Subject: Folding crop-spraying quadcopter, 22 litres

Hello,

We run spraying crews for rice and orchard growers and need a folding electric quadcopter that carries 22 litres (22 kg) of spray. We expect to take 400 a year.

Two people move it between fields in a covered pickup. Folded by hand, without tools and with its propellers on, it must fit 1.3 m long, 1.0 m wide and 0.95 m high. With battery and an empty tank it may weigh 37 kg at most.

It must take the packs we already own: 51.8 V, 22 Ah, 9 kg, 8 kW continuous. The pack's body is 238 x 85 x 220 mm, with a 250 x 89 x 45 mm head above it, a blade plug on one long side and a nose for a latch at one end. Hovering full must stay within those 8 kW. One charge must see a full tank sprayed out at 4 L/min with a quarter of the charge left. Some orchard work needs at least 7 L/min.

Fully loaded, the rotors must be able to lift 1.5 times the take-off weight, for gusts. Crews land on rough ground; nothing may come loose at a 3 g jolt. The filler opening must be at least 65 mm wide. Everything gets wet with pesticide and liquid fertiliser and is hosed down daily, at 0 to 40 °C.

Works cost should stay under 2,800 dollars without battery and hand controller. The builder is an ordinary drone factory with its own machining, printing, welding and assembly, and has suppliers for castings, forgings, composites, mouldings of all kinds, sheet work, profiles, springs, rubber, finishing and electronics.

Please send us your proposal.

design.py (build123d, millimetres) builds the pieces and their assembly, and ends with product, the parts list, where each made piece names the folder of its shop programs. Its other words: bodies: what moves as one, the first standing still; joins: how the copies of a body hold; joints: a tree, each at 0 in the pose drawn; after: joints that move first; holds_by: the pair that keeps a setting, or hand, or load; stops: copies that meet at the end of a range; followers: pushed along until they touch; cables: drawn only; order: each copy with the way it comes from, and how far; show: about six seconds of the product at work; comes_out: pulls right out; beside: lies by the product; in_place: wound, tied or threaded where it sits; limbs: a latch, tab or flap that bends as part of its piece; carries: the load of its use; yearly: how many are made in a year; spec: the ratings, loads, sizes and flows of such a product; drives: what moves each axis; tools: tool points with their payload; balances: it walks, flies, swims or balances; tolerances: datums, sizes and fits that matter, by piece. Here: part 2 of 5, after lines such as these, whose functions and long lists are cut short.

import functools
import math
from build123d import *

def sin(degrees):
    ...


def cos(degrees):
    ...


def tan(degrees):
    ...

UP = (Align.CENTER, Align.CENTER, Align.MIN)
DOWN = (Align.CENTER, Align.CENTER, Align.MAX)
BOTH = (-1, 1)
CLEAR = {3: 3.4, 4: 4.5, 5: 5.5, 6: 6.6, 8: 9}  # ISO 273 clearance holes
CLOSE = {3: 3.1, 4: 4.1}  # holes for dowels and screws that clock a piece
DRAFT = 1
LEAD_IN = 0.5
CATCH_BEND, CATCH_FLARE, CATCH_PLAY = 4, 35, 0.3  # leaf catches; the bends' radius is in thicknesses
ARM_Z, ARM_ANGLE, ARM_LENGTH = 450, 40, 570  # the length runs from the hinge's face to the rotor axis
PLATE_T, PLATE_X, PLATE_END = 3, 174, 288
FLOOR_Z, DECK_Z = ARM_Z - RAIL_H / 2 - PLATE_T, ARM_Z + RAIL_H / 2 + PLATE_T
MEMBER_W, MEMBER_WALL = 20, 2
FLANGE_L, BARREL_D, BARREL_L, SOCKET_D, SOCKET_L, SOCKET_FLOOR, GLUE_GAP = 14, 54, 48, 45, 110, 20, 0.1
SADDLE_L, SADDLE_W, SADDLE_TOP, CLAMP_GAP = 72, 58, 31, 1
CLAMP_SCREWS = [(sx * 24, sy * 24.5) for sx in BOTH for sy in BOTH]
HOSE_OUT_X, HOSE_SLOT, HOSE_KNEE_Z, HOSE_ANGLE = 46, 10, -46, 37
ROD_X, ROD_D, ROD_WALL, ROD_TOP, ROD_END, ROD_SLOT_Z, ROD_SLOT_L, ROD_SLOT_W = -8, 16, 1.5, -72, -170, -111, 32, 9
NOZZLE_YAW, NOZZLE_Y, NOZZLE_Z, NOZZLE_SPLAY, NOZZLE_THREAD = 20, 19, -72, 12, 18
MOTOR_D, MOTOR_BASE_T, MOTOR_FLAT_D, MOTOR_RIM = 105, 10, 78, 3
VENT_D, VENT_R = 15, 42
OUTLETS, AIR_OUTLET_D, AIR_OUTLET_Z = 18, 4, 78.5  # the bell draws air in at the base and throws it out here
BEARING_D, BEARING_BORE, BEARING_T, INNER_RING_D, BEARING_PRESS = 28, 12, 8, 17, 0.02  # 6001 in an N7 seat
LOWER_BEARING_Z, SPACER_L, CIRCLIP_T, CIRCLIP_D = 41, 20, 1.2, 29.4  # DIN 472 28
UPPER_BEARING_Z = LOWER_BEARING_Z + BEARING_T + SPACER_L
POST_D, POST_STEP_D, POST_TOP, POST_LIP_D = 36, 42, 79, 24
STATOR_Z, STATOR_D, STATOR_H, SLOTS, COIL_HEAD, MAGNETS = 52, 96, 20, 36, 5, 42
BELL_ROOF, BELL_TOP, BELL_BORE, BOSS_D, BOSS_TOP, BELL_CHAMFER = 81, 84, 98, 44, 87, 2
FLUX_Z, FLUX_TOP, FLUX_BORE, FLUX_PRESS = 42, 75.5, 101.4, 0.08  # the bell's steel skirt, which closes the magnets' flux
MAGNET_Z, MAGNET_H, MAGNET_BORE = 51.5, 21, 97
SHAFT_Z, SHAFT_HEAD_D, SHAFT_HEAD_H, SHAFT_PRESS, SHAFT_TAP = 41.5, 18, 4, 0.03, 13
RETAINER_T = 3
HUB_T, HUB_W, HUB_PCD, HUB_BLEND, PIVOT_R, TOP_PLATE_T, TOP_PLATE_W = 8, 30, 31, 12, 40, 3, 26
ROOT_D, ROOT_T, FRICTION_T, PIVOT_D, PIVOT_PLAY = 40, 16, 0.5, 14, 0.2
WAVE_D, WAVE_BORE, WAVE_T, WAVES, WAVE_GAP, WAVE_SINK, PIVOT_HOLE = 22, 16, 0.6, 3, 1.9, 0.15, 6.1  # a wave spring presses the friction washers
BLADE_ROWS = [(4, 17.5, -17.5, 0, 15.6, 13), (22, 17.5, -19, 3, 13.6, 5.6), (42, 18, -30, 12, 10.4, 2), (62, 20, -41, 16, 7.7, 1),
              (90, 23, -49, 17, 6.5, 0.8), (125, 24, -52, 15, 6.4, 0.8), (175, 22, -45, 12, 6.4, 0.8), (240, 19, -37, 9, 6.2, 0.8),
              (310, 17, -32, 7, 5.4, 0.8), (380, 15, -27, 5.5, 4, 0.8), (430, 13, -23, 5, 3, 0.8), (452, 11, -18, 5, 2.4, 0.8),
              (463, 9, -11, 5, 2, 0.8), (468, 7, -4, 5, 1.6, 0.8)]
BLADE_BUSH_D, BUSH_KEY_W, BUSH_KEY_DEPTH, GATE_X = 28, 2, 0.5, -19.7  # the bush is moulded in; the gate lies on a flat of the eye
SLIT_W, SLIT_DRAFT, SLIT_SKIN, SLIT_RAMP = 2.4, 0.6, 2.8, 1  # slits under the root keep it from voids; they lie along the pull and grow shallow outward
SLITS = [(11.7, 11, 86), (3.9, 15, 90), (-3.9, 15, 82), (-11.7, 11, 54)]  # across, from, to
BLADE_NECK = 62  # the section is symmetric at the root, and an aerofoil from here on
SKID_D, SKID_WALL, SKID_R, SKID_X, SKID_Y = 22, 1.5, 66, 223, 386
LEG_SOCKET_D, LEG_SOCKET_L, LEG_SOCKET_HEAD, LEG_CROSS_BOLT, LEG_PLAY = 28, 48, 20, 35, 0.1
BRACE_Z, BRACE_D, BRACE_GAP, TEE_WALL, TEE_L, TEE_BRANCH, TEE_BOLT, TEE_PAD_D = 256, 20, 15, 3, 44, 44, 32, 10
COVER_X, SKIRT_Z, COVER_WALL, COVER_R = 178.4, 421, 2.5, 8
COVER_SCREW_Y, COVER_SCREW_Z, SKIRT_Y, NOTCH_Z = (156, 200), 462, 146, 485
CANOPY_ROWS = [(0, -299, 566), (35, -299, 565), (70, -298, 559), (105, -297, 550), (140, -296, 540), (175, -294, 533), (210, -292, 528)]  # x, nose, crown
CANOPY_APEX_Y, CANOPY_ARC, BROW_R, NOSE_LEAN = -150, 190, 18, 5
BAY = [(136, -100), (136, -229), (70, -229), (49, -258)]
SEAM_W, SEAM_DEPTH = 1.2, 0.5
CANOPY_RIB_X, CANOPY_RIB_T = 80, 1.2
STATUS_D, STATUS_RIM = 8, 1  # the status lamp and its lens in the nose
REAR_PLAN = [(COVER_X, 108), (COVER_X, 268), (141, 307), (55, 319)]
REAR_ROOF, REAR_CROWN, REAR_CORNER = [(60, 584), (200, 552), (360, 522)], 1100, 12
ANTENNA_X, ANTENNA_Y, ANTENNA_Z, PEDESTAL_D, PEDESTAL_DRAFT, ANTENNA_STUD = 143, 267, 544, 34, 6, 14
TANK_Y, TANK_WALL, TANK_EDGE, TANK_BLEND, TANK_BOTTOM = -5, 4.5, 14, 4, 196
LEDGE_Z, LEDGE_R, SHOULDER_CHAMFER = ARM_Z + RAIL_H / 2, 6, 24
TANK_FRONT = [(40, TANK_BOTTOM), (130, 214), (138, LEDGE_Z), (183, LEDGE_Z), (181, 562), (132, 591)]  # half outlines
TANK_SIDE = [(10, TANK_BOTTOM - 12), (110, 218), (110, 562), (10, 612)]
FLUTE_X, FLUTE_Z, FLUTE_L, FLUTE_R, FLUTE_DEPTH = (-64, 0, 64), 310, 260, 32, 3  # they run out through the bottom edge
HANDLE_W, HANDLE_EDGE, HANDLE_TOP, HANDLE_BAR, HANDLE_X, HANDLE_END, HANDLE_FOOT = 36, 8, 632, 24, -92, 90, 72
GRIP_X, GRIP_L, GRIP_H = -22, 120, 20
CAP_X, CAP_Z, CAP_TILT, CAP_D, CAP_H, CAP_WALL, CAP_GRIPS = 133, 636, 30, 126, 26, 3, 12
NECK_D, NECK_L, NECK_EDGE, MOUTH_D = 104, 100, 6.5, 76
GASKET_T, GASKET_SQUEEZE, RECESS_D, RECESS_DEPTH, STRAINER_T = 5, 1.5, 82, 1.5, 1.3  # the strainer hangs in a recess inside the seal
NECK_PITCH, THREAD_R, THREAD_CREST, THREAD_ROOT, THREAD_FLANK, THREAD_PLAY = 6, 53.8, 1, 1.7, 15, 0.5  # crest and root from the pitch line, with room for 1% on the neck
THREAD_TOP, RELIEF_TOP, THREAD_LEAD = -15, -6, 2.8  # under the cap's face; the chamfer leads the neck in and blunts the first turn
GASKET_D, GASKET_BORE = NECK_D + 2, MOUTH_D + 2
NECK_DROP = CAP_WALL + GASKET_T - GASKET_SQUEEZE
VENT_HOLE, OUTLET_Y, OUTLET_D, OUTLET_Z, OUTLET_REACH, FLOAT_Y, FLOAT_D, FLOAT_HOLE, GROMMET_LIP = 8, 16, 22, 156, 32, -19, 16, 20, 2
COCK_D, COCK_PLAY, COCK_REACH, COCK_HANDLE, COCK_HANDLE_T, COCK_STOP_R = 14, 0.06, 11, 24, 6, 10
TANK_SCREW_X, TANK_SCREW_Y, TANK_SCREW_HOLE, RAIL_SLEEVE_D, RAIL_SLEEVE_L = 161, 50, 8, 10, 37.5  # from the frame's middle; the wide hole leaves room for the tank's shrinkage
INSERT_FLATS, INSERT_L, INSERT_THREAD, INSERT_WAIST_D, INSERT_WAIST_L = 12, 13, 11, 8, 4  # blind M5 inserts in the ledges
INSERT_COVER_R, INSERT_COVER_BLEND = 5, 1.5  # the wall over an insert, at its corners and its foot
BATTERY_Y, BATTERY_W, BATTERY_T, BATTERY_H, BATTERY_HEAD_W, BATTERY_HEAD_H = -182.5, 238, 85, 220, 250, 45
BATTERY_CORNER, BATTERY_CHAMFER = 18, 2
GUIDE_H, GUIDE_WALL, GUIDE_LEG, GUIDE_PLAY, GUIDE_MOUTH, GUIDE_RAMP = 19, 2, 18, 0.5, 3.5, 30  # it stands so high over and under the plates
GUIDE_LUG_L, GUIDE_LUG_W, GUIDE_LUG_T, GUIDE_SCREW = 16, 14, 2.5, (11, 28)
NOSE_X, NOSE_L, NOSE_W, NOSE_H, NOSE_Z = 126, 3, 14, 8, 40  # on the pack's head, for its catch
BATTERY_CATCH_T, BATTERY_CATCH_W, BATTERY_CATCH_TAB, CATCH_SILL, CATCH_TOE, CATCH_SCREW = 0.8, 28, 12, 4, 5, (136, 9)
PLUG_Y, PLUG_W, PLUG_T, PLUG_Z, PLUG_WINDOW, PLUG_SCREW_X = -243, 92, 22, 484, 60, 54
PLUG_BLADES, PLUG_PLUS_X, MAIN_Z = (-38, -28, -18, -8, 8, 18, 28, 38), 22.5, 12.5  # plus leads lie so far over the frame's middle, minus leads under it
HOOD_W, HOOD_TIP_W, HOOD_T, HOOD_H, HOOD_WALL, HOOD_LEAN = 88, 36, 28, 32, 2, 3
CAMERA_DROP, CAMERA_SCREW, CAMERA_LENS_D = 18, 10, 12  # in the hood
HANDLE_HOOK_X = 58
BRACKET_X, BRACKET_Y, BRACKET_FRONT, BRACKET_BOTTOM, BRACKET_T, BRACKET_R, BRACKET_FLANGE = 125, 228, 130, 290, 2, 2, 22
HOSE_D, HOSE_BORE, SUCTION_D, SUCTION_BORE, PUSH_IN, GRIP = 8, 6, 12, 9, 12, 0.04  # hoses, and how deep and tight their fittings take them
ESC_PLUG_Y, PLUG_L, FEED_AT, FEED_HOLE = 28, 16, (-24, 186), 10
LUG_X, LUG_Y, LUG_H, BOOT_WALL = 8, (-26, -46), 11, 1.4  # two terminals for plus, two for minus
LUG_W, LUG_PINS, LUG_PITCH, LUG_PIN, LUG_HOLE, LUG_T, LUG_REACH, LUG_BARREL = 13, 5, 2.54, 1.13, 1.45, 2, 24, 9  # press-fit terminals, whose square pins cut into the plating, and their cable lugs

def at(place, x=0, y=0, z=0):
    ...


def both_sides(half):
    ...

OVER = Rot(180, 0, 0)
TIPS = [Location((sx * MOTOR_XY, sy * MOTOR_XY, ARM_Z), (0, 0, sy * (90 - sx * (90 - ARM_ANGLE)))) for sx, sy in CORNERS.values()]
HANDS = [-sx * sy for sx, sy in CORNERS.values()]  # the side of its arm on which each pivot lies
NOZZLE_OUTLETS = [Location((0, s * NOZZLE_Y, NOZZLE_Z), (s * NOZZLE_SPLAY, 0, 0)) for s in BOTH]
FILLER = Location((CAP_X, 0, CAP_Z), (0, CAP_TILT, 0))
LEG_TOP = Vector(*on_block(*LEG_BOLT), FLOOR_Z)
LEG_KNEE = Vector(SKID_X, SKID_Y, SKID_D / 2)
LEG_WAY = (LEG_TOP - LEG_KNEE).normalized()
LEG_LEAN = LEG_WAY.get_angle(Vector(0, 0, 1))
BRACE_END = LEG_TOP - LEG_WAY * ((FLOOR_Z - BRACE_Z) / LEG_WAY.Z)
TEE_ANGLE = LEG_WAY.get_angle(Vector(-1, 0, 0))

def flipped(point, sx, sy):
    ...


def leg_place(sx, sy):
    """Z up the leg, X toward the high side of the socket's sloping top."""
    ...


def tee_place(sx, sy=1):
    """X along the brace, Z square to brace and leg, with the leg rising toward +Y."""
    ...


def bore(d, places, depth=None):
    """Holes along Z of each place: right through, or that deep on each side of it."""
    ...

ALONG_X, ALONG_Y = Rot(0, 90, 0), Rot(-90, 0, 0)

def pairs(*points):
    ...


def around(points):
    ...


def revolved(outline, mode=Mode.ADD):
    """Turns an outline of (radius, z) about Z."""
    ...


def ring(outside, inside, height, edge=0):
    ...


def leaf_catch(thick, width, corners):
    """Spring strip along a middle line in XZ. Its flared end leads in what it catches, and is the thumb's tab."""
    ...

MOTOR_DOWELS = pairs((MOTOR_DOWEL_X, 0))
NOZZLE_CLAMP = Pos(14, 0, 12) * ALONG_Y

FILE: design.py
def make_nozzle_body():
    """A clamp for the rod, a diaphragm valve against dripping, a swivel nut and a fork with two outlets."""
    valve, fork = Pos(0, 0, -14) * ALONG_X, NOZZLE_Z + 9
    with BuildPart() as body:
        revolved([(0, 0), (ROD_D / 2, 0), (ROD_D / 2, 18), (11, 18), (11, -2), (9, -5), (9, -30), (12, -30), (15, -34), (15, -50), (11, -56), (8.5, -56), (8.5, fork), (0, fork)])
        with Locations(NOZZLE_CLAMP * Pos(0, 0, -2)):
            Box(10, 8, 12)
        with Locations((13, 0, 2)):
            Box(14, 1.2, 17, align=UP, mode=Mode.SUBTRACT)
        bore(3, [NOZZLE_CLAMP])
        bore(CLEAR[3], [NOZZLE_CLAMP * Pos(0, 0, 4)], 4)
        with Locations(valve):
            Cylinder(8, 16, align=UP)
        with Locations(valve * Pos(0, 0, 14)):
            Cylinder(13, 16, align=UP)
            with PolarLocations(13, 8):
                Box(3, 3, 14, align=UP)
        with Locations(valve * Pos(0, 0, 30)):
            Cone(11, 7, 5, align=UP)
        with Locations((0, 0, -42)), PolarLocations(15.5, 8):
            Box(2, 4, 12, mode=Mode.SUBTRACT)
        with Locations((0, 0, fork)):
            Cylinder(7.5, 2 * NOZZLE_Y + 12, rotation=(90, 0, 0))
        with Locations(*(outlet * Pos(0, 0, 10) for outlet in NOZZLE_OUTLETS)):
            Cylinder(NOZZLE_THREAD / 2, 22, align=DOWN)
        bore(HOSE_D - GRIP, [(0, 0)], PUSH_IN)
        bore(HOSE_BORE, [(0, 0, fork / 2)], -fork / 2 + 1)
        bore(5, [Pos(0, 0, fork) * ALONG_Y], NOZZLE_Y + 1)
        bore(4, [outlet * Pos(0, 0, -2) for outlet in NOZZLE_OUTLETS], 11)
    return body.part


def make_nozzle_cap():
    with BuildPart() as cap:
        revolved([(NOZZLE_THREAD / 2, 0), (12, 0), (13, -2), (13, -16), (8, -20), (5, -20), (4, -28), (0.6, -28), (0.6, -24), (2, -22), (2, -12), (NOZZLE_THREAD / 2, -12)])
        with Locations((0, 0, -9)), PolarLocations(14, 4):
            Box(4, 4, 13)
        with Locations((0, 0, -28)):
            Box(1, 12, 4, mode=Mode.SUBTRACT)
    return cap.part


COUPLING, COUPLING_L = Location((HOSE_OUT_X, 0, HOSE_KNEE_Z), (0, HOSE_ANGLE, 0)) * Pos(0, 0, -34), 32


def make_hose_coupling():
    seat, end = (HOSE_D - GRIP) / 2, COUPLING_L / 2
    with BuildPart() as coupling:
        half = [(HOSE_BORE / 2, end - PUSH_IN), (seat, end - PUSH_IN), (seat, end), (6, end), (6, end - 2), (5, end - 2), (5, end - 4), (6.5, end - 4), (6.5, 3), (5.2, 2)]
        revolved([*half, *((r, -z) for r, z in half[::-1])])
    return coupling.part


def bent_tube(outside, inside, radius, corners):
    with BuildPart() as tube:
        with BuildLine() as path:
            FilletPolyline(*corners, radius=radius)
        with BuildSketch(Plane(corners[0], z_dir=Vector(corners[1]) - Vector(corners[0]))):
            Circle(outside / 2)
            Circle(inside / 2, mode=Mode.SUBTRACT)
        sweep(path=path.wire())
    return tube.part


def make_drop_hose():
    knee = (ROD_X, 0, HOSE_KNEE_Z - (HOSE_OUT_X - ROD_X) / tan(HOSE_ANGLE))
    return bent_tube(HOSE_D, HOSE_BORE, 3 * HOSE_D, [at(COUPLING, z=PUSH_IN - COUPLING_L / 2), knee, (ROD_X, 0, ROD_END - PUSH_IN)])


# ---------------------------------------------------------------- motors and propellers

BASE_TOP = SADDLE_TOP + MOTOR_BASE_T
LIP_Z = UPPER_BEARING_Z + BEARING_T
POST_R = (POST_D - 0.04) / 2
MOTOR_BASE_CONE = [(MOTOR_FLAT_D / 2, SADDLE_TOP), (MOTOR_D / 2, BASE_TOP - MOTOR_RIM), (MOTOR_D / 2, BASE_TOP)]
MOTOR_BASE_POST = [(POST_R - LEAD_IN, POST_TOP), (POST_R, POST_TOP - LEAD_IN), (POST_R, STATOR_Z), (POST_STEP_D / 2, STATOR_Z), (POST_STEP_D / 2, BASE_TOP)]
SEAT_R = (BEARING_D - BEARING_PRESS) / 2
MOTOR_BASE_BORE = [(SEAT_R + LEAD_IN, SADDLE_TOP), (SEAT_R, SADDLE_TOP + LEAD_IN), (SEAT_R, LIP_Z), (POST_LIP_D / 2, LIP_Z), (POST_LIP_D / 2, POST_TOP)]
CIRCLIP_GROOVE = (LOWER_BEARING_Z - CIRCLIP_T - 0.1, LOWER_BEARING_Z)
VENTS = [(VENT_R * cos(a), VENT_R * sin(a)) for a in range(0, 360, 90)]
HUB_SCREWS = [(HUB_PCD / 2 * cos(a), HUB_PCD / 2 * sin(a)) for a in range(45, 360, 90)]


def make_motor_base():
    low, high = CIRCLIP_GROOVE
    with BuildPart() as base:
        revolved([*MOTOR_BASE_CONE, *MOTOR_BASE_POST[::-1], *MOTOR_BASE_BORE[::-1]])
        revolved([(0, low), (CIRCLIP_D / 2, low), (CIRCLIP_D / 2, high), (0, high)], Mode.SUBTRACT)
        bore(VENT_D, VENTS)
        bore(4, CLAMP_SCREWS)
        bore(CLOSE[3], MOTOR_DOWELS)
    return base.part


BELL_Z, BELL_SPIGOT_R = MAGNET_Z + MAGNET_H, (FLUX_BORE + FLUX_PRESS) / 2
BELL_OUTSIDE = [(BOSS_D / 2, BOSS_TOP), (BOSS_D / 2, BELL_TOP), (MOTOR_D / 2 - BELL_CHAMFER, BELL_TOP), (MOTOR_D / 2, BELL_TOP - BELL_CHAMFER), (MOTOR_D / 2, FLUX_TOP)]
BELL_SPIGOT = [(BELL_SPIGOT_R - LEAD_IN, BELL_Z), (BELL_SPIGOT_R, BELL_Z + LEAD_IN), (BELL_SPIGOT_R, FLUX_TOP)]
BELL_INSIDE = [(BELL_BORE / 2, BELL_Z), (BELL_BORE / 2, BELL_ROOF), (BEARING_BORE / 2, BELL_ROOF)]
FLUX_INSIDE = [(FLUX_BORE / 2 + LEAD_IN, FLUX_Z), (FLUX_BORE / 2, FLUX_Z + LEAD_IN), (FLUX_BORE / 2, FLUX_TOP)]
AIR_OUTLETS = [Rot(0, 0, 360 / OUTLETS * n) * Pos(MOTOR_D / 2, 0, AIR_OUTLET_Z) * ALONG_X for n in range(OUTLETS)]


def make_motor_bell():
    with BuildPart() as bell:
        revolved([*BELL_OUTSIDE, *BELL_SPIGOT[::-1], *BELL_INSIDE, (BEARING_BORE / 2, BOSS_TOP)])
        bore(4, HUB_SCREWS)
        bore(AIR_OUTLET_D, AIR_OUTLETS, AIR_OUTLET_D)
    return bell.part


def make_flux_ring():
    with BuildPart() as flux:
        revolved([*FLUX_INSIDE[::-1], (MOTOR_D / 2, FLUX_Z), (MOTOR_D / 2, FLUX_TOP)])
    return flux.part


SHAFT_R, HEAD_R, SHAFT_TOP = BEARING_BORE / 2, (SHAFT_HEAD_D - 0.04) / 2, BOSS_TOP + SHAFT_HEAD_H
SHAFT_OUTLINE = [(SHAFT_R - LEAD_IN, SHAFT_Z), (SHAFT_R, SHAFT_Z + LEAD_IN), (SHAFT_R, BELL_ROOF - LEAD_IN), (SHAFT_R + SHAFT_PRESS / 2, BELL_ROOF), (SHAFT_R + SHAFT_PRESS / 2, BOSS_TOP), (HEAD_R, BOSS_TOP), (HEAD_R, SHAFT_TOP - LEAD_IN), (HEAD_R - LEAD_IN, SHAFT_TOP)]
SHAFT_DRILL, SHAFT_POINT = SHAFT_TAP + 3, 2.1 / tan(70)


def make_motor_shaft():
    tap, drilled = SHAFT_Z + SHAFT_TAP, SHAFT_Z + SHAFT_DRILL
    with BuildPart() as shaft:
        revolved([*SHAFT_OUTLINE, (0, SHAFT_TOP), (0, drilled + SHAFT_POINT), (2.1, drilled), (2.1, tap), (2.5, tap), (2.5, SHAFT_Z)])
    return shaft.part


SPACER_BORE, OUTER_SPACER_D, OUTER_SPACER_BORE, SPACER_EDGE = BEARING_BORE + 0.1, BEARING_D - 0.1, 25, 0.3


def make_inner_spacer():
    return ring(INNER_RING_D - 1, SPACER_BORE, SPACER_L, SPACER_EDGE)


def make_outer_spacer():
    return ring(OUTER_SPACER_D, OUTER_SPACER_BORE, SPACER_L, SPACER_EDGE)


def make_bell_spacer():
    return ring(INNER_RING_D - 1, SPACER_BORE, BELL_ROOF - LIP_Z, SPACER_EDGE)


def make_shaft_retainer():
    return ring(INNER_RING_D - 1, CLEAR[5], RETAINER_T, SPACER_EDGE)


def make_inner_ring():
    return ring(INNER_RING_D, BEARING_BORE, BEARING_T)


def make_outer_ring():
    return ring(BEARING_D, INNER_RING_D + 0.2, BEARING_T, SPACER_EDGE)


def make_circlip():
    with BuildPart() as clip:
        add(ring(CIRCLIP_D, 24, CIRCLIP_T))
        with Locations((CIRCLIP_D / 2, 0, 0)):
            Box(10, 6, 4, mode=Mode.SUBTRACT)
    return clip.part


def make_lead_bush():
    with BuildPart() as bush:
        revolved([(6.2, 0.8), (8.5, 0.8), (8.5, 0), (VENT_D / 2 + 0.2, 0), (VENT_D / 2 + 0.2, -5), (VENT_D / 2 - 0.5, -6), (6.2, -6)])
    return bush.part


def make_stator():
    with BuildPart() as stator:
        add(ring(66, POST_D, STATOR_H))
        with BuildSketch():
            Circle(STATOR_D / 2)
            Circle(STATOR_D / 2 - 2, mode=Mode.SUBTRACT)
            with PolarLocations(STATOR_D / 2, SLOTS, start_angle=180 / SLOTS):
                Rectangle(6, 1.6, mode=Mode.SUBTRACT)
        extrude(amount=STATOR_H)
        with Locations((0, 0, STATOR_H / 2)), PolarLocations(39.3, SLOTS):
            Box(14, 5.2, STATOR_H + 2 * COIL_HEAD)
        bore(9, [(25.5 * cos(a), 25.5 * sin(a)) for a in range(0, 360, 45)])
    return stator.part


def make_magnet_ring():
    with BuildPart() as magnets:
        with BuildSketch():
            Circle((FLUX_BORE - 0.05) / 2)
            Circle(MAGNET_BORE / 2, mode=Mode.SUBTRACT)
            with PolarLocations(MAGNET_BORE / 2, MAGNETS):
                Rectangle(2.6, 1, mode=Mode.SUBTRACT)
        extrude(amount=MAGNET_H)
    return magnets.part


PIVOT_HOLES = [(s * PIVOT_R, 0) for s in BOTH]


def make_propeller_hub():
    with BuildPart() as hub:
        with BuildSketch() as outline:
            SlotCenterToCenter(2 * PIVOT_R, HUB_W)
            Circle(BOSS_D / 2)
            fillet([v for v in outline.vertices() if abs(v.X) < BOSS_D / 2], HUB_BLEND)
        extrude(amount=HUB_T)
        bore(SHAFT_HEAD_D, [(0, 0)])
        chamfer([e for e in hub.edges().group_by(Axis.Z)[0] if e.is_closed], LEAD_IN)
        bore(CLEAR[4], HUB_SCREWS)
        bore(6, PIVOT_HOLES)
    return hub.part


def make_hub_plate():
    with BuildPart() as plate:
        with BuildSketch():
            SlotCenterToCenter(2 * PIVOT_R, TOP_PLATE_W)
            SlotOverall(30, 10, mode=Mode.SUBTRACT)
        extrude(amount=TOP_PLATE_T)
        bore(PIVOT_HOLE, PIVOT_HOLES)
    return plate.part


def make_blade_sleeve():
    return ring(PIVOT_D - PIVOT_PLAY, PIVOT_HOLE, ROOT_T + 2 * FRICTION_T + WAVE_GAP, SPACER_EDGE)


def make_friction_washer():
    return ring(TOP_PLATE_W, PIVOT_D, FRICTION_T)


def make_wave_spring():
    """It gives a blade 0.4 N m of friction, against 0.15 from its weight on a folded arm."""
    rise = WAVE_GAP + 2 * WAVE_SINK - WAVE_T
    rims = [Edge.make_spline([Vector(d / 2 * cos(a), d / 2 * sin(a), rise * (1 - cos(WAVES * a)) / 2) for a in range(0, 360, 10)]) for d in (WAVE_BORE, WAVE_D)]
    with BuildPart() as spring:
        extrude(Face.make_surface_from_curves(*rims), amount=WAVE_T, dir=(0, 0, 1))
    return spring.part


# share of the chord from the leading edge, and of the thickness above and below it; the mass lies well forward, against flutter
AEROFOIL = [(0.04, 0.46, 0.2), (0.12, 0.7, 0.27), (0.28, 0.77, 0.23), (0.55, 0.55, 0.03), (0.8, 0.25, -0.07)]


@functools.cache
def blade_loft():
    with BuildPart() as part:
        for x, lead, trail, pitch, thick, land in BLADE_ROWS:
            even = max(0, 1 - x / BLADE_NECK)

            def side(way):
                inner = [(share, (up if way > 0 else down) * (1 - even) + even * (up + down) / 2) for share, up, down in AEROFOIL]
                chord = [(lead + (trail - lead) * share, part) for share, part in [(0, 0), *inner, (1, 0)]]
                return [(y, y * tan(pitch) + way * (land / 2 + (thick - land) * rise)) for y, rise in chord]

            with BuildSketch(Plane.YZ.offset(x)):
                with BuildLine():
                    top, bottom = side(1), side(-1)
                    Spline(*top)
                    Line(top[-1], bottom[-1])
                    Spline(*bottom[::-1])
                    Line(bottom[0], top[0])
                make_face()
        loft()
    return part.part


BLADE_BUSH = [(PIVOT_D / 2, LEAD_IN - ROOT_T / 2), (PIVOT_D / 2 + LEAD_IN, -ROOT_T / 2), (BLADE_BUSH_D / 2, -ROOT_T / 2), (BLADE_BUSH_D / 2, -BUSH_KEY_W / 2), (BLADE_BUSH_D / 2 - BUSH_KEY_DEPTH, -BUSH_KEY_W / 2)]


def make_blade_bush():
    """The blade is moulded round it, and keyed in its groove."""
    with BuildPart() as bush:
        revolved([*BLADE_BUSH, *((radius, -z) for radius, z in BLADE_BUSH[::-1])])
    return bush.part


@functools.cache
def blade_slits():
    """Their floor follows the blade's upper face."""
    upper = blade_loft().faces().sort_by(SortBy.AREA)[-2:].sort_by(Axis.Z)[-1]
    with BuildPart() as slits:
        with BuildSketch(Plane.XY.offset(-ROOT_T / 2 - 1)):
            for y, start, end in SLITS:
                with Locations(((start + end) / 2, y)):
                    SlotOverall(end - start, SLIT_W)
        extrude(amount=ROOT_T, taper=SLIT_DRAFT)
        split(bisect_by=Location((0, 0, -SLIT_SKIN), (0, SLIT_RAMP, 0)) * upper, keep=Keep.BOTTOM)
    return slits.part


@functools.cache
def blade():
    """At peak thrust it pulls 5.6 kN, which is about 60 MPa at the eye and 40 in the neck."""
    with BuildPart() as part:
        add(blade_loft())
        with BuildSketch():
            Circle(ROOT_D / 2)
            split(bisect_by=Plane.YZ.offset(GATE_X))
        extrude(amount=ROOT_T / 2, both=True, taper=DRAFT)
        add([blade_slits(), make_blade_bush()], mode=Mode.SUBTRACT)
        bore(PIVOT_D + 4 * LEAD_IN, [(0, 0)])
    return part.part


def make_anticlockwise_blade():
    return blade()


def make_clockwise_blade():
    return mirror(blade(), Plane.XZ)


# ---------------------------------------------------------------- landing gear

SKID_PATH = [flipped(point, 1, sy) for sy, point in ((-1, LEG_TOP - LEG_WAY * LEG_SOCKET_HEAD), (-1, LEG_KNEE), (1, LEG_KNEE), (1, LEG_TOP - LEG_WAY * LEG_SOCKET_HEAD))]
LEG_CROSS = Pos(0, 0, -LEG_CROSS_BOLT) * ALONG_Y
SKID_HOLES = [place for sy in BOTH for place in (leg_place(1, sy) * LEG_CROSS, tee_place(1, sy))]
BRACE_L = 2 * (BRACE_END.X - BRACE_GAP)
BRACE_HOLES = [(s * (BRACE_END.X - TEE_BOLT), 0) for s in BOTH]


def make_skid():
    with BuildPart() as skid:
        add(bent_tube(SKID_D, SKID_D - 2 * SKID_WALL, SKID_R, SKID_PATH))
        bore(CLEAR[4], SKID_HOLES, SKID_D)
    return skid.part


LEG_SEAT = Rot(0, -LEG_LEAN, 0)  # the socket's top, level under the floor plate
LEG_R = (SKID_D + LEG_PLAY) / 2
LEG_BORE = [(LEG_R + LEAD_IN, -LEG_SOCKET_L), (LEG_R, LEAD_IN - LEG_SOCKET_L), (LEG_R, -LEG_SOCKET_HEAD)]
LEG_OUTSIDE = [(LEG_SOCKET_D / 2 - 1, -LEG_SOCKET_L), (LEG_SOCKET_D / 2, 1 - LEG_SOCKET_L), (LEG_SOCKET_D / 2, 6)]


def make_leg_socket():
    with BuildPart() as socket:
        revolved([*LEG_OUTSIDE, (0, LEG_OUTSIDE[-1][1]), (0, -LEG_SOCKET_HEAD), *LEG_BORE[::-1]])
        split(bisect_by=Plane(LEG_SEAT), keep=Keep.BOTTOM)
        bore(8, [LEG_SEAT], LEG_SOCKET_HEAD + 4)
        bore(CLEAR[4], [LEG_CROSS])
    return socket.part


def make_brace():
    with BuildPart() as brace:
        with BuildSketch(Plane.YZ):
            Circle(BRACE_D / 2)
            Circle(BRACE_D / 2 - SKID_WALL, mode=Mode.SUBTRACT)
        extrude(amount=BRACE_L / 2, both=True)
        bore(CLEAR[4], BRACE_HOLES)
    return brace.part


TEE_LEG = Rot(0, 0, TEE_ANGLE) * ALONG_X
TEE_PADS = [((0, 0), SKID_D / 2 + TEE_WALL + 0.5), ((TEE_BOLT, 0), BRACE_D / 2 + TEE_WALL + 0.5)]


def tee_room():
    with BuildPart() as room:
        with Locations(TEE_LEG):
            Cylinder(SKID_D / 2, 2 * TEE_L)
        with Locations(ALONG_X):
            Cylinder(BRACE_D / 2, 2 * TEE_BRANCH, align=UP)
    return room.part


@functools.cache
def tee_half():
    with BuildPart() as half:
        with Locations(TEE_LEG):
            Cylinder(SKID_D / 2 + TEE_WALL, TEE_L)
        with Locations(ALONG_X):
            Cylinder(BRACE_D / 2 + TEE_WALL, TEE_BRANCH, align=UP)
        for point, height in TEE_PADS:
            with Locations((*point, height)):
                Cone(TEE_PAD_D / 2 + 0.5, TEE_PAD_D / 2, 3, align=DOWN)
        add(tee_room(), mode=Mode.SUBTRACT)
        split(bisect_by=Plane.XY.offset(CLAMP_GAP / 2))
        bore(CLEAR[4], [point for point, _ in TEE_PADS])
    return half.part


def make_left_tee_half():
    return tee_half()


def make_right_tee_half():
    return mirror(tee_half(), Plane.XY)


# ---------------------------------------------------------------- covers

@functools.cache
def canopy_body(inset):
    """Each section: a leaning nose, a round brow and an arc back over the battery."""
    arc, brow, low = CANOPY_ARC - inset, BROW_R - inset, SKIRT_Z - 20
    up, back = Vector(sin(NOSE_LEAN), cos(NOSE_LEAN)), Vector(cos(NOSE_LEAN), -sin(NOSE_LEAN))
    with BuildPart() as body:
        for x, nose, crown in [(-x, *row) for x, *row in CANOPY_ROWS[:0:-1]] + CANOPY_ROWS:
            middle = Vector(CANOPY_APEX_Y, crown - CANOPY_ARC)
            foot = Vector(nose + inset / cos(NOSE_LEAN) + (low - SKIRT_Z) * tan(NOSE_LEAN), low)
            start = foot + back * brow - middle
            centre = start + up * (math.sqrt((arc - brow) ** 2 - start.dot(back) ** 2) - start.dot(up))
            chin, forehead, tail = middle + centre - back * brow, middle + centre.normalized() * arc, middle + Vector(sin(10), cos(10)) * arc
            with BuildSketch(Plane.YZ.offset(x)):
                with BuildLine():
                    Line(foot, chin)
                    RadiusArc(chin, forehead, brow)
                    RadiusArc(forehead, tail, arc)
                    Polyline(tail, (tail.X, low), foot)
                make_face()
        loft()
        with BuildSketch(Plane.XZ):
            Polygon(*both_sides([(COVER_X - inset - rise * tan(DRAFT), SKIRT_Z + rise) for rise in (-30, 200)]), align=None)
        extrude(amount=400, both=True, mode=Mode.INTERSECT)
        fillet([e for e in body.edges() if abs(e.center().X) > COVER_X - 15 and e.center().Z > low + 5 and e.center().Y < CANOPY_APEX_Y + 25], COVER_R - inset)
    return body.part


def hinge_notch(k):
    """The opening for a hinge, along its arm; it is open below."""
    far = [(33, 437), (17, NOTCH_Z)] if k < 2 else [(34, 470), (24, NOTCH_Z)]
    outline = [(-25, 380), (far[0][0] + 1.5, 380), *far, (-16, NOTCH_Z), (-23, NOTCH_Z - 8)]
    with BuildPart() as notch:
        with BuildSketch(Plane(TIPS[k] * Pos(-ARM_LENGTH - 45, 0, -ARM_Z) * Plane.YZ.location)):
            Polygon(*[(-HANDS[k] * y, z) for y, z in outline][::-HANDS[k]], align=None)
        extrude(amount=90)
    return notch.part


@functools.cache
def canopy_openings():
    with BuildPart() as bay:
        with BuildSketch(Plane.XY.offset(NOTCH_Z)):
            Polygon(*both_sides(BAY)[::-1], align=None)
        extrude(amount=120)
    with BuildPart() as back:
        with BuildSketch(Plane.YZ):
            Polygon((-SKIRT_Y - 4, 380), (-100, 380), (-100, 600), (-SKIRT_Y, 600), align=None)
        extrude(amount=2 * COVER_X, both=True)
    return [bay.part, back.part, hinge_notch(0), hinge_notch(1)]


@functools.cache
def canopy_ribs():
    """They rest on the front plate."""
    with BuildPart() as ribs:
        with BuildSketch(Plane.XY.offset(DECK_Z)):
            with Locations(*pairs((CANOPY_RIB_X, -270))):
                Rectangle(CANOPY_RIB_T, 70)
        extrude(amount=80, taper=-DRAFT / 2)
        add(canopy_body(COVER_WALL / 2), mode=Mode.INTERSECT)
    return ribs.part


@functools.cache
def canopy_skin():
    with BuildPart() as seams:
        with Locations(*((x, -280, ARM_Z + 50) for x, _ in pairs(BAY[0]))):
            Box(SEAM_W, 110, 220)
        add(canopy_body(SEAM_DEPTH), mode=Mode.SUBTRACT)
    with BuildPart() as skin:
        add(canopy_body(0))
        add(seams.part, mode=Mode.SUBTRACT)
    return skin.part


def cover_screws(sy):
    return [Location((sx * (COVER_X - (COVER_SCREW_Z - SKIRT_Z - 2.85) * tan(DRAFT)), sy * y, COVER_SCREW_Z), (0, sx * 90, 0)) for sx in BOTH for y in COVER_SCREW_Y]


def canopy_moulding():
    with BuildPart() as canopy:
        add(canopy_skin())
        add(canopy_body(COVER_WALL), mode=Mode.SUBTRACT)
        add(canopy_ribs())
        split(bisect_by=Plane.XY.offset(SKIRT_Z))
        for opening in canopy_openings():
            add(opening, mode=Mode.SUBTRACT)
    return canopy.part


STATUS_LENS = Location((0, CANOPY_ROWS[0][1] + (ARM_Z - SKIRT_Z) * tan(NOSE_LEAN), ARM_Z), (90 - NOSE_LEAN, 0, 0))


def make_canopy():
    with BuildPart() as canopy:
        add(canopy_moulding())
        bore(CLEAR[3], cover_screws(-1), 5)
        bore(STATUS_D, [STATUS_LENS], 2 * COVER_WALL)
    return canopy.part


def make_status_lens():
    """Glued in, which keeps the spray out."""
    shank = (STATUS_D - GLUE_GAP) / 2
    with BuildPart() as lens:
        revolved([(0, -COVER_WALL - 1), (shank - LEAD_IN, -COVER_WALL - 1), (shank, LEAD_IN - COVER_WALL - 1), (shank, 0), (shank + STATUS_RIM, 0), (shank + STATUS_RIM, STATUS_RIM), (0, STATUS_RIM)])
        fillet(lens.edges().group_by(Axis.Z)[-1].filter_by(GeomType.CIRCLE), 0.8 * STATUS_RIM)
    return lens.part


def make_status_lamp():
    """It sits in the front end member, so that the canopy comes off without a lead."""
    shank = (STATUS_D + GRIP) / 2
    with BuildPart() as lamp:
        revolved([(0, -MEMBER_W - 1), (shank - LEAD_IN, -MEMBER_W - 1), (shank, LEAD_IN - MEMBER_W - 1), (shank, 0), (shank + STATUS_RIM, 0), (shank + STATUS_RIM, STATUS_RIM), (shank - 1, 2 * STATUS_RIM), (0, 2 * STATUS_RIM)])
    return lamp.part


ANTENNAS = pairs((ANTENNA_X, ANTENNA_Y))


@functools.cache
def rear_body(inset):
    low = SKIRT_Z - 20
    with BuildPart() as roof:
        for y, z in REAR_ROOF:
            with BuildSketch(Plane.XZ.offset(-y)):
                with BuildLine():
                    side = z - inset - 200 ** 2 / (2 * REAR_CROWN)
                    ThreePointArc((-200, side), (0, z - inset), (200, side))
                    Polyline((200, side), (200, low - 10), (-200, low - 10), (-200, side))
                make_face()
        loft()
    with BuildPart() as body:
        with BuildSketch(Plane.XY.offset(low)) as plan:
            Polygon(*both_sides(REAR_PLAN), align=None)
            fillet(plan.vertices().group_by(Axis.Y)[0], COVER_R + 4)
            fillet([v for v in plan.vertices() if v.Y > ANTENNA_Y - 20], 2 * REAR_CORNER)
            offset(amount=(SKIRT_Z - low) * tan(DRAFT) - inset)
        extrude(amount=190, taper=DRAFT)
        add(roof.part, mode=Mode.INTERSECT)
        fillet(max(body.faces(), key=lambda face: face.center().Z).edges(), COVER_R - 2 - inset)
        with Locations(*((*point, ANTENNA_Z - inset) for point in ANTENNAS)):
            Cone(PEDESTAL_D / 2 - inset + 30 * tan(PEDESTAL_DRAFT), PEDESTAL_D / 2 - inset, 30, align=DOWN)
    return body.part


@functools.cache
def rear_openings():
    with BuildPart() as step:
        with BuildSketch(Plane.YZ):
            Polygon((90, 380), (SKIRT_Y + 6, 380), (SKIRT_Y, DECK_Z), (90, DECK_Z), align=None)
        extrude(amount=2 * COVER_X, both=True)
    with BuildPart() as holes:
        with Locations(*((*point, ANTENNA_Z) for point in ANTENNAS)):
            Cylinder(4.25, 20)
    return [step.part, holes.part, hinge_notch(2), hinge_notch(3)]


def rear_moulding():
    with BuildPart() as cover:
        add(rear_body(0))
        add(rear_body(COVER_WALL), mode=Mode.SUBTRACT)
        split(bisect_by=Plane.XY.offset(SKIRT_Z))
        for opening in rear_openings():
            add(opening, mode=Mode.SUBTRACT)
    return cover.part

def make_rear_cover():
    with BuildPart() as cover:
        add(rear_moulding())
        bore(CLEAR[3], cover_screws(1), 5)
    return cover.part


# ---------------------------------------------------------------- tank

def capsule(radius, length):
    with BuildPart() as part:
        with BuildSketch(Plane.XZ):
            SlotCenterToCenter(length, 2 * radius, rotation=90)
            split(bisect_by=Plane.YZ)
        revolve(axis=Axis.Z)
    return part.part


@functools.cache
def tank_body():
    """Belly, shoulders, handle and neck."""
    with BuildPart() as handle:
        with BuildSketch(Plane.XZ) as arch:
            Polygon((HANDLE_X - HANDLE_FOOT, HANDLE_TOP - HANDLE_FOOT), (HANDLE_END, HANDLE_TOP - HANDLE_FOOT), (HANDLE_END, HANDLE_TOP), (HANDLE_X, HANDLE_TOP), align=None)
            fillet(arch.vertices().group_by(Axis.Y)[-1].sort_by(Axis.X)[0], 2 * TANK_EDGE)
            with Locations((GRIP_X, HANDLE_TOP - HANDLE_BAR - GRIP_H / 2)):
                SlotOverall(GRIP_L, GRIP_H, mode=Mode.SUBTRACT)
            offset(amount=-HANDLE_EDGE, kind=Kind.INTERSECTION)
        extrude(amount=HANDLE_W / 2 - HANDLE_EDGE, both=True)
        offset(amount=HANDLE_EDGE)
    with BuildPart() as neck:
        with Locations(FILLER * Pos(0, 0, -NECK_DROP)):
            Cylinder(NECK_D / 2, NECK_L, align=DOWN)
        fillet(neck.edges().filter_by(GeomType.CIRCLE).sort_by(Axis.Z)[-1], NECK_EDGE)
    with BuildPart() as tank:
        with BuildSketch(Plane.XZ) as front:
            Polygon(*both_sides(TANK_FRONT), align=None)
            fillet([v for v in front.vertices() if (abs(v.X), v.Y) == TANK_FRONT[2]], LEDGE_R)
            offset(amount=-TANK_EDGE, kind=Kind.INTERSECTION)
        extrude(amount=TANK_SIDE[2][0], both=True)
        with BuildSketch(Plane.YZ):
            Polygon(*both_sides(TANK_SIDE), align=None)
            offset(amount=-TANK_EDGE, kind=Kind.INTERSECTION)
        extrude(amount=2 * TANK_FRONT[3][0], both=True, mode=Mode.INTERSECT)
        with BuildSketch():
            RegularPolygon(TANK_FRONT[3][0] + TANK_SIDE[2][0] - SHOULDER_CHAMFER, 4)
            offset(amount=-TANK_EDGE, kind=Kind.INTERSECTION)
        extrude(amount=HANDLE_TOP, mode=Mode.INTERSECT)
        offset(amount=TANK_EDGE)
        with Locations(*((x, s * (TANK_SIDE[2][0] + FLUTE_R - FLUTE_DEPTH), FLUTE_Z) for x in FLUTE_X for s in BOTH)):
            add(capsule(FLUTE_R, FLUTE_L), mode=Mode.SUBTRACT)
        add([handle.part, neck.part])
        fillet(tank.edges(Select.NEW), TANK_BLEND)
    return tank.part


TANK_HOLES = [((0, OUTLET_Y), OUTLET_D), ((0, FLOAT_Y), FLOAT_HOLE)]
TANK_SCREWS = around([(TANK_SCREW_X, TANK_SCREW_Y)])
TANK_INSERTS = [Pos(x, y - TANK_Y, LEDGE_Z) for x, y in TANK_SCREWS]


def insert_section():
    with BuildSketch() as section:
        RegularPolygon(INSERT_FLATS / 2, 6, major_radius=False, rotation=30)
    return section.sketch


def insert_body():
    """The hexagon keeps it from turning in the plastic, and the waist from pulling out."""
    with BuildPart() as body:
        extrude(insert_section(), amount=INSERT_L)
        with Locations((0, 0, (INSERT_L - INSERT_WAIST_L) / 2)):
            add(ring(2 * INSERT_FLATS, INSERT_WAIST_D, INSERT_WAIST_L), mode=Mode.SUBTRACT)
    return body.part


def make_tank_insert():
    """Its face lies flush with the ledge and bears on the rail, so that no plastic is clamped."""
    with BuildPart() as insert:
        add(insert_body())
        bore(5, [(0, 0)], INSERT_THREAD)
    return insert.part


def tank_room():
    """The wall closes over each insert."""
    with BuildPart() as boss:
        with BuildSketch() as plan:
            add(insert_section())
            offset(amount=TANK_WALL, kind=Kind.INTERSECTION)
            fillet(plan.vertices(), INSERT_COVER_R)
        extrude(amount=INSERT_L + TANK_WALL)
        fillet(boss.edges().group_by(Axis.Z)[-1], TANK_WALL)
    with BuildPart() as room:
        add(tank_body())
        offset(amount=-TANK_WALL)
        with Locations(*TANK_INSERTS):
            add(boss.part, mode=Mode.SUBTRACT)
        fillet(room.edges(Select.NEW), INSERT_COVER_BLEND)
    return room.part


THREAD_TIP = NECK_PITCH / 2 + THREAD_PLAY - 2 * THREAD_ROOT * tan(THREAD_FLANK)


def thread_grooves(way, start):
    """Cuts the turns of the filler's thread, outward or inward from the pitch line."""
    depth = 2 * THREAD_ROOT
    half = [(THREAD_ROOT, THREAD_TIP / 2), (THREAD_ROOT - depth, THREAD_TIP / 2 + depth * tan(THREAD_FLANK))]
    with BuildPart(mode=Mode.PRIVATE) as turn:
        with BuildLine() as helix:
            Helix(NECK_PITCH, NECK_PITCH, THREAD_R)
        with BuildSketch(Plane.XZ):
            Polygon(*[(THREAD_R + way * r, z) for r, z in [*half, *((r, -z) for r, z in half[::-1])]][::way], align=None)
        sweep(path=helix.wire(), is_frenet=True)
    for n in range(4):
        add(Pos(0, 0, start + n * NECK_PITCH) * turn.part, mode=Mode.SUBTRACT)


@functools.cache
def tank_outside():
    with BuildPart() as collar:
        add(Pos(0, 0, -CAP_H) * ring(2 * (THREAD_R + THREAD_CREST), NECK_D - 2, CAP_H + THREAD_TOP))
        thread_grooves(-1, -CAP_H - NECK_PITCH)
    with BuildPart() as tank:
        add([tank_body(), FILLER * collar.part])
    return tank.part


def make_tank():
    with BuildPart() as tank:
        add(tank_outside())
        add(tank_room(), mode=Mode.SUBTRACT)
        with Locations(*TANK_INSERTS):
            add(insert_body(), mode=Mode.SUBTRACT)
        bore(MOUTH_D, [FILLER * Pos(0, 0, -NECK_DROP)], 2 * TANK_WALL)
        bore(RECESS_D, [FILLER * Pos(0, 0, -NECK_DROP)], RECESS_DEPTH)
        for point, d in TANK_HOLES:
            bore(d, [(*point, TANK_BOTTOM)], 2 * TANK_WALL)
    return tank.part


def cap_moulding():
    """A skirt inside a gripped rim."""
    outer = CAP_D / 2
    with BuildPart() as cap:
        Cone(outer, outer - CAP_H * tan(DRAFT), CAP_H, align=DOWN)
        fillet(cap.edges().group_by(Axis.Z)[-1], 2 * CAP_WALL)
        with Locations((0, 0, -CAP_H)), PolarLocations(outer - 0.5, CAP_GRIPS, start_angle=180 / CAP_GRIPS):
            Cone(2.5, 1.8, CAP_H - 2 * CAP_WALL - 1, align=UP)
        add(cap_room(), mode=Mode.SUBTRACT)
        bore(VENT_HOLE, [(0, 0)])
    return cap.part


def cap_room():
    outer, seat, skirt, lean = CAP_D / 2 - CAP_WALL, (GASKET_D - 1) / 2, THREAD_R + CAP_WALL, (CAP_H - CAP_WALL) * tan(DRAFT)
    with BuildPart() as room:
        revolved([(0, -CAP_WALL), (seat, -CAP_WALL), (seat + lean * 0.6, -CAP_H), (skirt, -CAP_H), (skirt + lean, -CAP_WALL), (outer - lean - 1.5, -CAP_WALL), (outer - lean, -CAP_WALL - 1.5), (outer, -CAP_H - 1), (0, -CAP_H - 1)])
    return room.part


CAP_MOUTH = [(THREAD_R - THREAD_CREST + THREAD_LEAD, -CAP_H), (THREAD_R - THREAD_CREST, THREAD_LEAD - CAP_H)]


def make_filler_cap():
    """The thread is cut on the lathe and runs out in a relief"""
    with BuildPart() as cap:
        add(cap_moulding())
        revolved([(0, -CAP_H), *CAP_MOUTH, (THREAD_R - THREAD_CREST, THREAD_TOP), (THREAD_R + THREAD_ROOT + 0.1, THREAD_TOP), (THREAD_R + THREAD_ROOT + 0.1, RELIEF_TOP), (0, RELIEF_TOP)], Mode.SUBTRACT)
        thread_grooves(1, -CAP_H - NECK_PITCH / 2)
    return cap.part


def make_cap_gasket():
    """Closed-cell EPDM, drawn free; the neck squeezes it by 30%."""
    return ring(GASKET_D, GASKET_BORE, GASKET_T)


def make_vent_valve():
    with BuildPart() as valve:
        revolved([(1, 2), (7, 2), (9, 0), (VENT_HOLE / 2, 0), (VENT_HOLE / 2, -CAP_WALL), (VENT_HOLE / 2 + 1, -CAP_WALL), (VENT_HOLE / 2 - 1, -CAP_WALL - 5), (1, -CAP_WALL - 5)])
    return valve.part


def make_filler_strainer():
    rim, basket = RECESS_D / 2 - 0.3, MOUTH_D / 2 - 0.5
    with BuildPart() as strainer:
        revolved([(basket - 1, STRAINER_T), (rim, STRAINER_T), (rim, 0), (basket, 0), (basket - 8, -70), (0, -70), (0, -69), (basket - 9, -69)])
        with Locations((0, 0, -40)), PolarLocations(basket - 4, 12):
            Box(14, 3, 44, mode=Mode.SUBTRACT)
    return strainer.part


COCK_Z = OUTLET_Z - TANK_BOTTOM


def make_tank_outlet():
    """Spin-welded under the sump, with a mesh thimble inside and an elbow for 12 mm hose, in which the cock turns between two stops."""
    foot = COCK_Z - COCK_REACH
    with BuildPart() as outlet:
        revolved([(0, 24), (OUTLET_D / 2 - 2, 24), (OUTLET_D / 2, TANK_WALL), (OUTLET_D / 2, 0), (17, 0), (17, -4), (13, -5), (13, -14), (16, -15), (16, -24), (12, -26), (12, foot), (0, foot)])
        with Locations(Pos(0, 0, COCK_Z) * ALONG_X):
            Cylinder(9.5, OUTLET_REACH, align=UP)
        beside = COCK_HANDLE_T / 2 + 1
        with Locations((COCK_STOP_R, -beside, foot), (-beside, COCK_STOP_R, foot)):
            Cylinder(1, COCK_HANDLE_T, align=DOWN)
        bore(SUCTION_BORE, [(0, 0, (COCK_Z + 22) / 2), Pos(OUTLET_REACH, 0, COCK_Z) * ALONG_X], OUTLET_REACH)
        bore(SUCTION_D - GRIP, [Pos(OUTLET_REACH, 0, COCK_Z) * ALONG_X], PUSH_IN)
        bore(COCK_D, [(0, 0, COCK_Z)], COCK_REACH)
        bore(6, [Pos(0, 0, z) * way for z in (8, 17) for way in (ALONG_X, ALONG_Y)])
    return outlet.part


def make_tank_cock():
    """A hollow plug with a port in its side; its handle lies along the hose when it is open."""
    radius, low = (COCK_D - COCK_PLAY) / 2, -COCK_REACH - LEAD_IN - COCK_HANDLE_T
    with BuildPart() as cock:
        revolved([(0, low), (radius, low), (radius, COCK_REACH - COCK_PLAY), (SUCTION_BORE / 2, COCK_REACH - COCK_PLAY), (SUCTION_BORE / 2, -5), (0, -5)])
        with BuildSketch(Plane.XY.offset(low)):
            SlotCenterPoint((COCK_HANDLE / 2, 0), (COCK_HANDLE, 0), COCK_HANDLE_T)
        extrude(amount=COCK_HANDLE_T)
        bore(SUCTION_BORE - 1, [Pos(radius, 0, 0) * ALONG_X], radius)
    return cock.part


def grommet(hole, inside, wall):
    """It stands on the underside of the wall that it lines."""
    with BuildPart() as part:
        revolved([(inside / 2, -GROMMET_LIP), (hole / 2 + 3, -GROMMET_LIP), (hole / 2 + 3, 0), (hole / 2 + 0.2, 0), (hole / 2 + 0.2, wall), (hole / 2 + 1, wall), (hole / 2 - 0.5, wall + GROMMET_LIP), (inside / 2, wall + GROMMET_LIP)])
    return part.part


def make_sensor_grommet():
    return grommet(FLOAT_HOLE, FLOAT_D - 0.8, TANK_WALL)


def make_deck_grommet():
    return grommet(FEED_HOLE, FEED_HOLE - 4, PLATE_T)


SENSOR_PORT = Pos(0, 0, -12) * OVER


def make_level_sensor():
    with BuildPart() as sensor:
        revolved([(0, 46), (5, 46), (5, 44), (3, 44), (3, 36), (FLOAT_D / 2 - 1, 34), (FLOAT_D / 2 - 1, 16), (3, 14), (3, 11), (FLOAT_D / 2, 9), (FLOAT_D / 2, 0), (12, 0), (12, -3), (6, -4), (6, -12), (0, -12)])
        signal_socket(SENSOR_PORT)
    return sensor.part


# ---------------------------------------------------------------- battery bay

GUIDE_FOOT = FLOOR_Z - GUIDE_H - DECK_Z
GUIDE_HOLES = [(GUIDE_SCREW[0], s * GUIDE_SCREW[1]) for s in BOTH]


def guide_body(wall, past=0):
    """The bay's end as a solid, grown by a wall: straight through both plates, with a flared mouth. Its sides lean by the draft."""
    knee, top = GUIDE_H - GUIDE_MOUTH / tan(GUIDE_RAMP), GUIDE_H + past
    with BuildPart() as body:
        for z in (GUIDE_FOOT - past, knee, top):
            grown = wall + max(0, z - knee) * tan(GUIDE_RAMP)
            half, leg = BATTERY_T / 2 + GUIDE_PLAY + grown, GUIDE_LEG + past
            with BuildSketch(Plane.XY.offset(z)) as plan:
                Polygon(*[(x, s * (half - (x - grown) * tan(DRAFT))) for s in BOTH for x in (-leg, grown)[::-s]], align=None)
                fillet(plan.vertices().group_by(Axis.X)[-1], wall + 1)
        loft(ruled=True)
    return body.part


def drafted_slab(low, high, width, start, end):
    """It lies along X and narrows toward its end."""
    with BuildPart() as slab:
        with BuildSketch(Plane.YZ.offset(start)):
            with Locations((0, (low + high) / 2)):
                Rectangle(width, high - low)
        extrude(amount=end - start, taper=DRAFT / 2)
    return slab.part


def guide_height():
    """The rim is at its height where the pack's head lies on it."""
    return drafted_slab(GUIDE_FOOT, GUIDE_H + (GUIDE_LEG + GUIDE_MOUTH) * tan(DRAFT / 2), 2 * BATTERY_T, -GUIDE_LEG, GUIDE_LUG_L)


def guide_moulding():
    with BuildPart() as guide:
        add(guide_body(GUIDE_WALL, 1))
        add(guide_height(), mode=Mode.INTERSECT)
        with Locations(*((0, y) for _, y in GUIDE_HOLES)):
            add(drafted_slab(0, GUIDE_LUG_T + 0.1, GUIDE_LUG_W, GUIDE_WALL - 0.2, GUIDE_LUG_L))
        add(guide_body(0, 2), mode=Mode.SUBTRACT)
    return guide.part


def make_battery_guide():
    with BuildPart() as guide:
        add(guide_moulding())
        bore(CLEAR[3], GUIDE_HOLES)
    return guide.part


CATCH_HOLES = [(0, s * CATCH_SCREW[1]) for s in BOTH]
CATCH_HOOK, CATCH_WINDOW = GUIDE_H + NOSE_Z + CATCH_PLAY, (NOSE_W + 3, NOSE_H + 1.5)
CATCH_LEG, CATCH_KNEE = NOSE_X - CATCH_SCREW[0] + BATTERY_CATCH_T / 2, CATCH_HOOK + CATCH_SILL
BATTERY_CATCH = [(CATCH_TOE, BATTERY_CATCH_T / 2), (CATCH_LEG, BATTERY_CATCH_T / 2), (CATCH_LEG, CATCH_KNEE),
                 (CATCH_LEG + BATTERY_CATCH_TAB * sin(CATCH_FLARE), CATCH_KNEE + BATTERY_CATCH_TAB * cos(CATCH_FLARE))]


def make_battery_catch():
    """Its window snaps over the nose on the pack's head only when the pack is home; 15 N on its tab let the pack go."""
    with BuildPart() as catch:
        leaf_catch(BATTERY_CATCH_T, BATTERY_CATCH_W, BATTERY_CATCH)
        with BuildSketch(Plane.YZ):
            with Locations((0, CATCH_HOOK)):
                RectangleRounded(*CATCH_WINDOW, BATTERY_CATCH_T, align=(Align.CENTER, Align.MAX))
        extrude(amount=2 * CATCH_LEG, mode=Mode.SUBTRACT)
        bore(CLEAR[3], CATCH_HOLES, 2 * BATTERY_CATCH_T)
    return catch.part


def make_battery():
    """Its origin is where the head rests on the guides; the plug block faces -y."""
    head_t, plug_y, plug_z = BATTERY_T + 4, PLUG_Y - BATTERY_Y, PLUG_Z - DECK_Z - GUIDE_H
    with BuildPart() as battery:
        with BuildSketch():
            RectangleRounded(BATTERY_W, BATTERY_T, 5)
        extrude(amount=-BATTERY_H)
        chamfer(battery.edges().group_by(Axis.Z)[0], BATTERY_CHAMFER)
        with Locations(*((0, s * BATTERY_T / 2, -BATTERY_H / 2 + 2) for s in BOTH)):
            Box(BATTERY_W - 2 * BATTERY_CORNER, 3, BATTERY_H - 8, mode=Mode.SUBTRACT)
        with Locations((0, 0, -BATTERY_H)):
            Box(BATTERY_W - 2 * BATTERY_CORNER, head_t, 2 * BATTERY_CHAMFER, mode=Mode.SUBTRACT)
        with BuildSketch():
            RectangleRounded(BATTERY_HEAD_W - 4, head_t - 2, 6)
        extrude(amount=BATTERY_HEAD_H - 2)
        with BuildSketch(Plane.XY.offset(BATTERY_HEAD_H - 12)):
            RectangleRounded(BATTERY_HEAD_W, head_t, 6)
            RectangleRounded(BATTERY_HEAD_W - 5.5, head_t - 3.5, 6, mode=Mode.SUBTRACT)
        extrude(amount=SEAM_W, mode=Mode.SUBTRACT)  # the seam under its lid
        with Locations(*((sx * (BATTERY_HEAD_W - BATTERY_CORNER) / 2, sy * (head_t - BATTERY_CORNER) / 2, 0) for sx in BOTH for sy in BOTH)):
            add(rounded_box(BATTERY_CORNER, BATTERY_CORNER, BATTERY_HEAD_H, 5))
        with BuildSketch(Plane.XZ):
            root, tip, low = BATTERY_W / 2, NOSE_X + NOSE_L, NOSE_Z - NOSE_H
            Polygon((root, low - 12), (NOSE_X, low), (tip, NOSE_Z - 2), (tip, NOSE_Z), (NOSE_X, NOSE_Z), (NOSE_X, NOSE_Z + 3), (root, NOSE_Z + 3), align=None)
        extrude(amount=NOSE_W / 2, both=True)
        with Locations((0, plug_y + 5, plug_z)):
            add(rounded_box(PLUG_W, PLUG_T + 14, 42, 3))
        with Locations(*((x, plug_y - PLUG_T / 2 - 2, plug_z) for x in (-20, 20))):
            Box(8, 4, 26, align=UP, mode=Mode.SUBTRACT)
        with Locations((0, plug_y, plug_z + 42)):
            Box(56, 8, 8, mode=Mode.SUBTRACT)
        with Locations(*((x, plug_y, plug_z) for x in PLUG_BLADES)):
            Box(3, 12, 16, align=UP, mode=Mode.SUBTRACT)
        with Locations((0, 0, BATTERY_HEAD_H - 2)):
            Box(90, 50, 4, mode=Mode.SUBTRACT)
        with Locations((0, 0, BATTERY_HEAD_H - 2)):
            add(make_battery_handle(), mode=Mode.SUBTRACT)
        with Locations((-84, 0, BATTERY_HEAD_H - 3)):
            Cylinder(7, 2.5, align=UP)
        with Locations((84, 0, BATTERY_HEAD_H - 2)), GridLocations(0, 9, 1, 4):
            Box(10, 4, 2, mode=Mode.SUBTRACT)
    return battery.part


def make_battery_handle():
    with BuildPart() as handle:
        with BuildSketch(Plane.XZ):
            with BuildLine():
                ThreePointArc((-62, 0), (0, 28), (62, 0))
                Line((62, 0), (54, 0))
                ThreePointArc((54, 0), (0, 23), (-54, 0))
                Line((-54, 0), (-62, 0))
            make_face()
            with Locations(*pairs((HANDLE_HOOK_X, 0))):
                Rectangle(4, 4, align=(Align.CENTER, Align.MAX))
                with Locations((0, -4)):
                    Polygon((-3, 0), (-1, -3), (1, -3), (3, 0), align=None)
        extrude(amount=11, both=True)
    return handle.part


def rounded_box(width, length, height, radius):
    with BuildPart() as box:
        with BuildSketch():
            RectangleRounded(width, length, radius)
        extrude(amount=height)
    return box.part


LUG_AXIS = LUG_BARREL / 2 + 0.1
SOCKET_TERMINALS = [Location((s * x, 0, ARM_Z - DECK_Z + level * MAIN_Z + LUG_AXIS), (0, 0, 90 - 90 * s)) * OVER for x, level in ((PLUG_PLUS_X, 1), (LUG_X, -1)) for s in BOTH]


def make_battery_socket():
    """Its two plus and two minus terminals face down, over the window in the lower plate."""
    with BuildPart() as socket:
        add(rounded_box(2 * PLUG_SCREW_X + 14, PLUG_T + 2, PLATE_T, 4))
        add(rounded_box(PLUG_W - 4, PLUG_T, PLUG_Z - DECK_Z - 0.5, 4))
        for width, terminal in ((PLUG_WINDOW, SOCKET_TERMINALS[0]), (PLUG_WINDOW / 2, SOCKET_TERMINALS[2])):
            with Locations((0, 0, terminal.position.Z)):
                add(rounded_box(width, PLUG_T, -terminal.position.Z, 4))
        with Locations(*((x, 0, 0) for x in PLUG_BLADES)):
            Box(3, 11, PLUG_Z - DECK_Z + 14, align=UP)
        bore(CLEAR[3], pairs((PLUG_SCREW_X, 0)))
        bore(6, SOCKET_TERMINALS, LUG_H - 0.5)
    return socket.part


def hood_body(inset):
    top, low = inset and 1, inset - HOOD_H
    with BuildPart() as body:
        for z, width in ((top, HOOD_W - 2.6 * inset + (inset and 1.6)), (low, HOOD_TIP_W - inset)):
            with BuildSketch(Plane.XY.offset(z)):
                RectangleRounded(width, HOOD_T - 2 * inset + 2 * z * tan(HOOD_LEAN), 6 - inset)
        loft()
    return body.part


def hood_moulding():
    with BuildPart() as hood:
        with BuildSketch():
            RectangleRounded(2 * PLUG_SCREW_X + 14, HOOD_T + 3, 6)
        extrude(amount=-HOOD_WALL, taper=DRAFT)
        add(hood_body(0))
        add(hood_body(HOOD_WALL), mode=Mode.SUBTRACT)
        bore(CLEAR[3], [*pairs((PLUG_SCREW_X, 0)), (0, 0)])  # the middle one drains
    return hood.part


CAMERA_SEAT = Location((0, HOOD_WALL - HOOD_T / 2 + CAMERA_DROP * tan(HOOD_LEAN), -CAMERA_DROP), (90 + HOOD_LEAN, 0, 0))  # inside the hood's front wall
CAMERA_HOLES = [(CAMERA_LENS_D + 0.5, CAMERA_SEAT * Pos(0, 0, HOOD_WALL)), *((CLEAR[3], CAMERA_SEAT * Pos(s * CAMERA_SCREW, 0, HOOD_WALL)) for s in BOTH)]


def make_socket_hood():
    """It covers the socket's terminals and houses the camera, which looks ahead."""
    with BuildPart() as hood:
        add(hood_moulding())
        for d, place in CAMERA_HOLES:
            bore(d, [place], 2 * HOOD_WALL)
    return hood.part


CONTROLLER_FACE = Location((0, 0, 46), (12, 0, 0))
SCREEN = CONTROLLER_FACE * Pos(0, -18, -2)


def make_hand_controller():
    face = CONTROLLER_FACE
    with BuildPart() as controller:
        with BuildSketch() as plan:
            Rectangle(184, 132)
            chamfer(plan.vertices(), 14)
            fillet(plan.vertices(), 12)
        extrude(amount=70)
        split(bisect_by=Plane(face), keep=Keep.BOTTOM)
        fillet(controller.faces().sort_by(Axis.Z)[-1].edges(), 6)
        with Locations(SCREEN):
            Box(124, 70, 4, align=UP, mode=Mode.SUBTRACT)
        with Locations(*(face * Pos(s * 60, 38, -1) for s in BOTH)):
            Cone(15, 11, 5, align=UP)
            Cylinder(3.5, 22, align=UP)
        with Locations(*(face * Pos(x, 36, -1) for x in (-20, 0, 20))):
            Cylinder(5, 3, align=UP)
        with Locations(Location((-54, 56, 50), (0, -10, 0)), Location((54, 56, 50), (0, 1, 0))):
            Cone(6.5, 3, 136, align=UP)
    return controller.part


def make_controller_screen():
    return rounded_box(122, 68, 1.5, 2)


# ---------------------------------------------------------------- pumps and sensors

BRACKET_INSIDE = BRACKET_Y - BRACKET_T
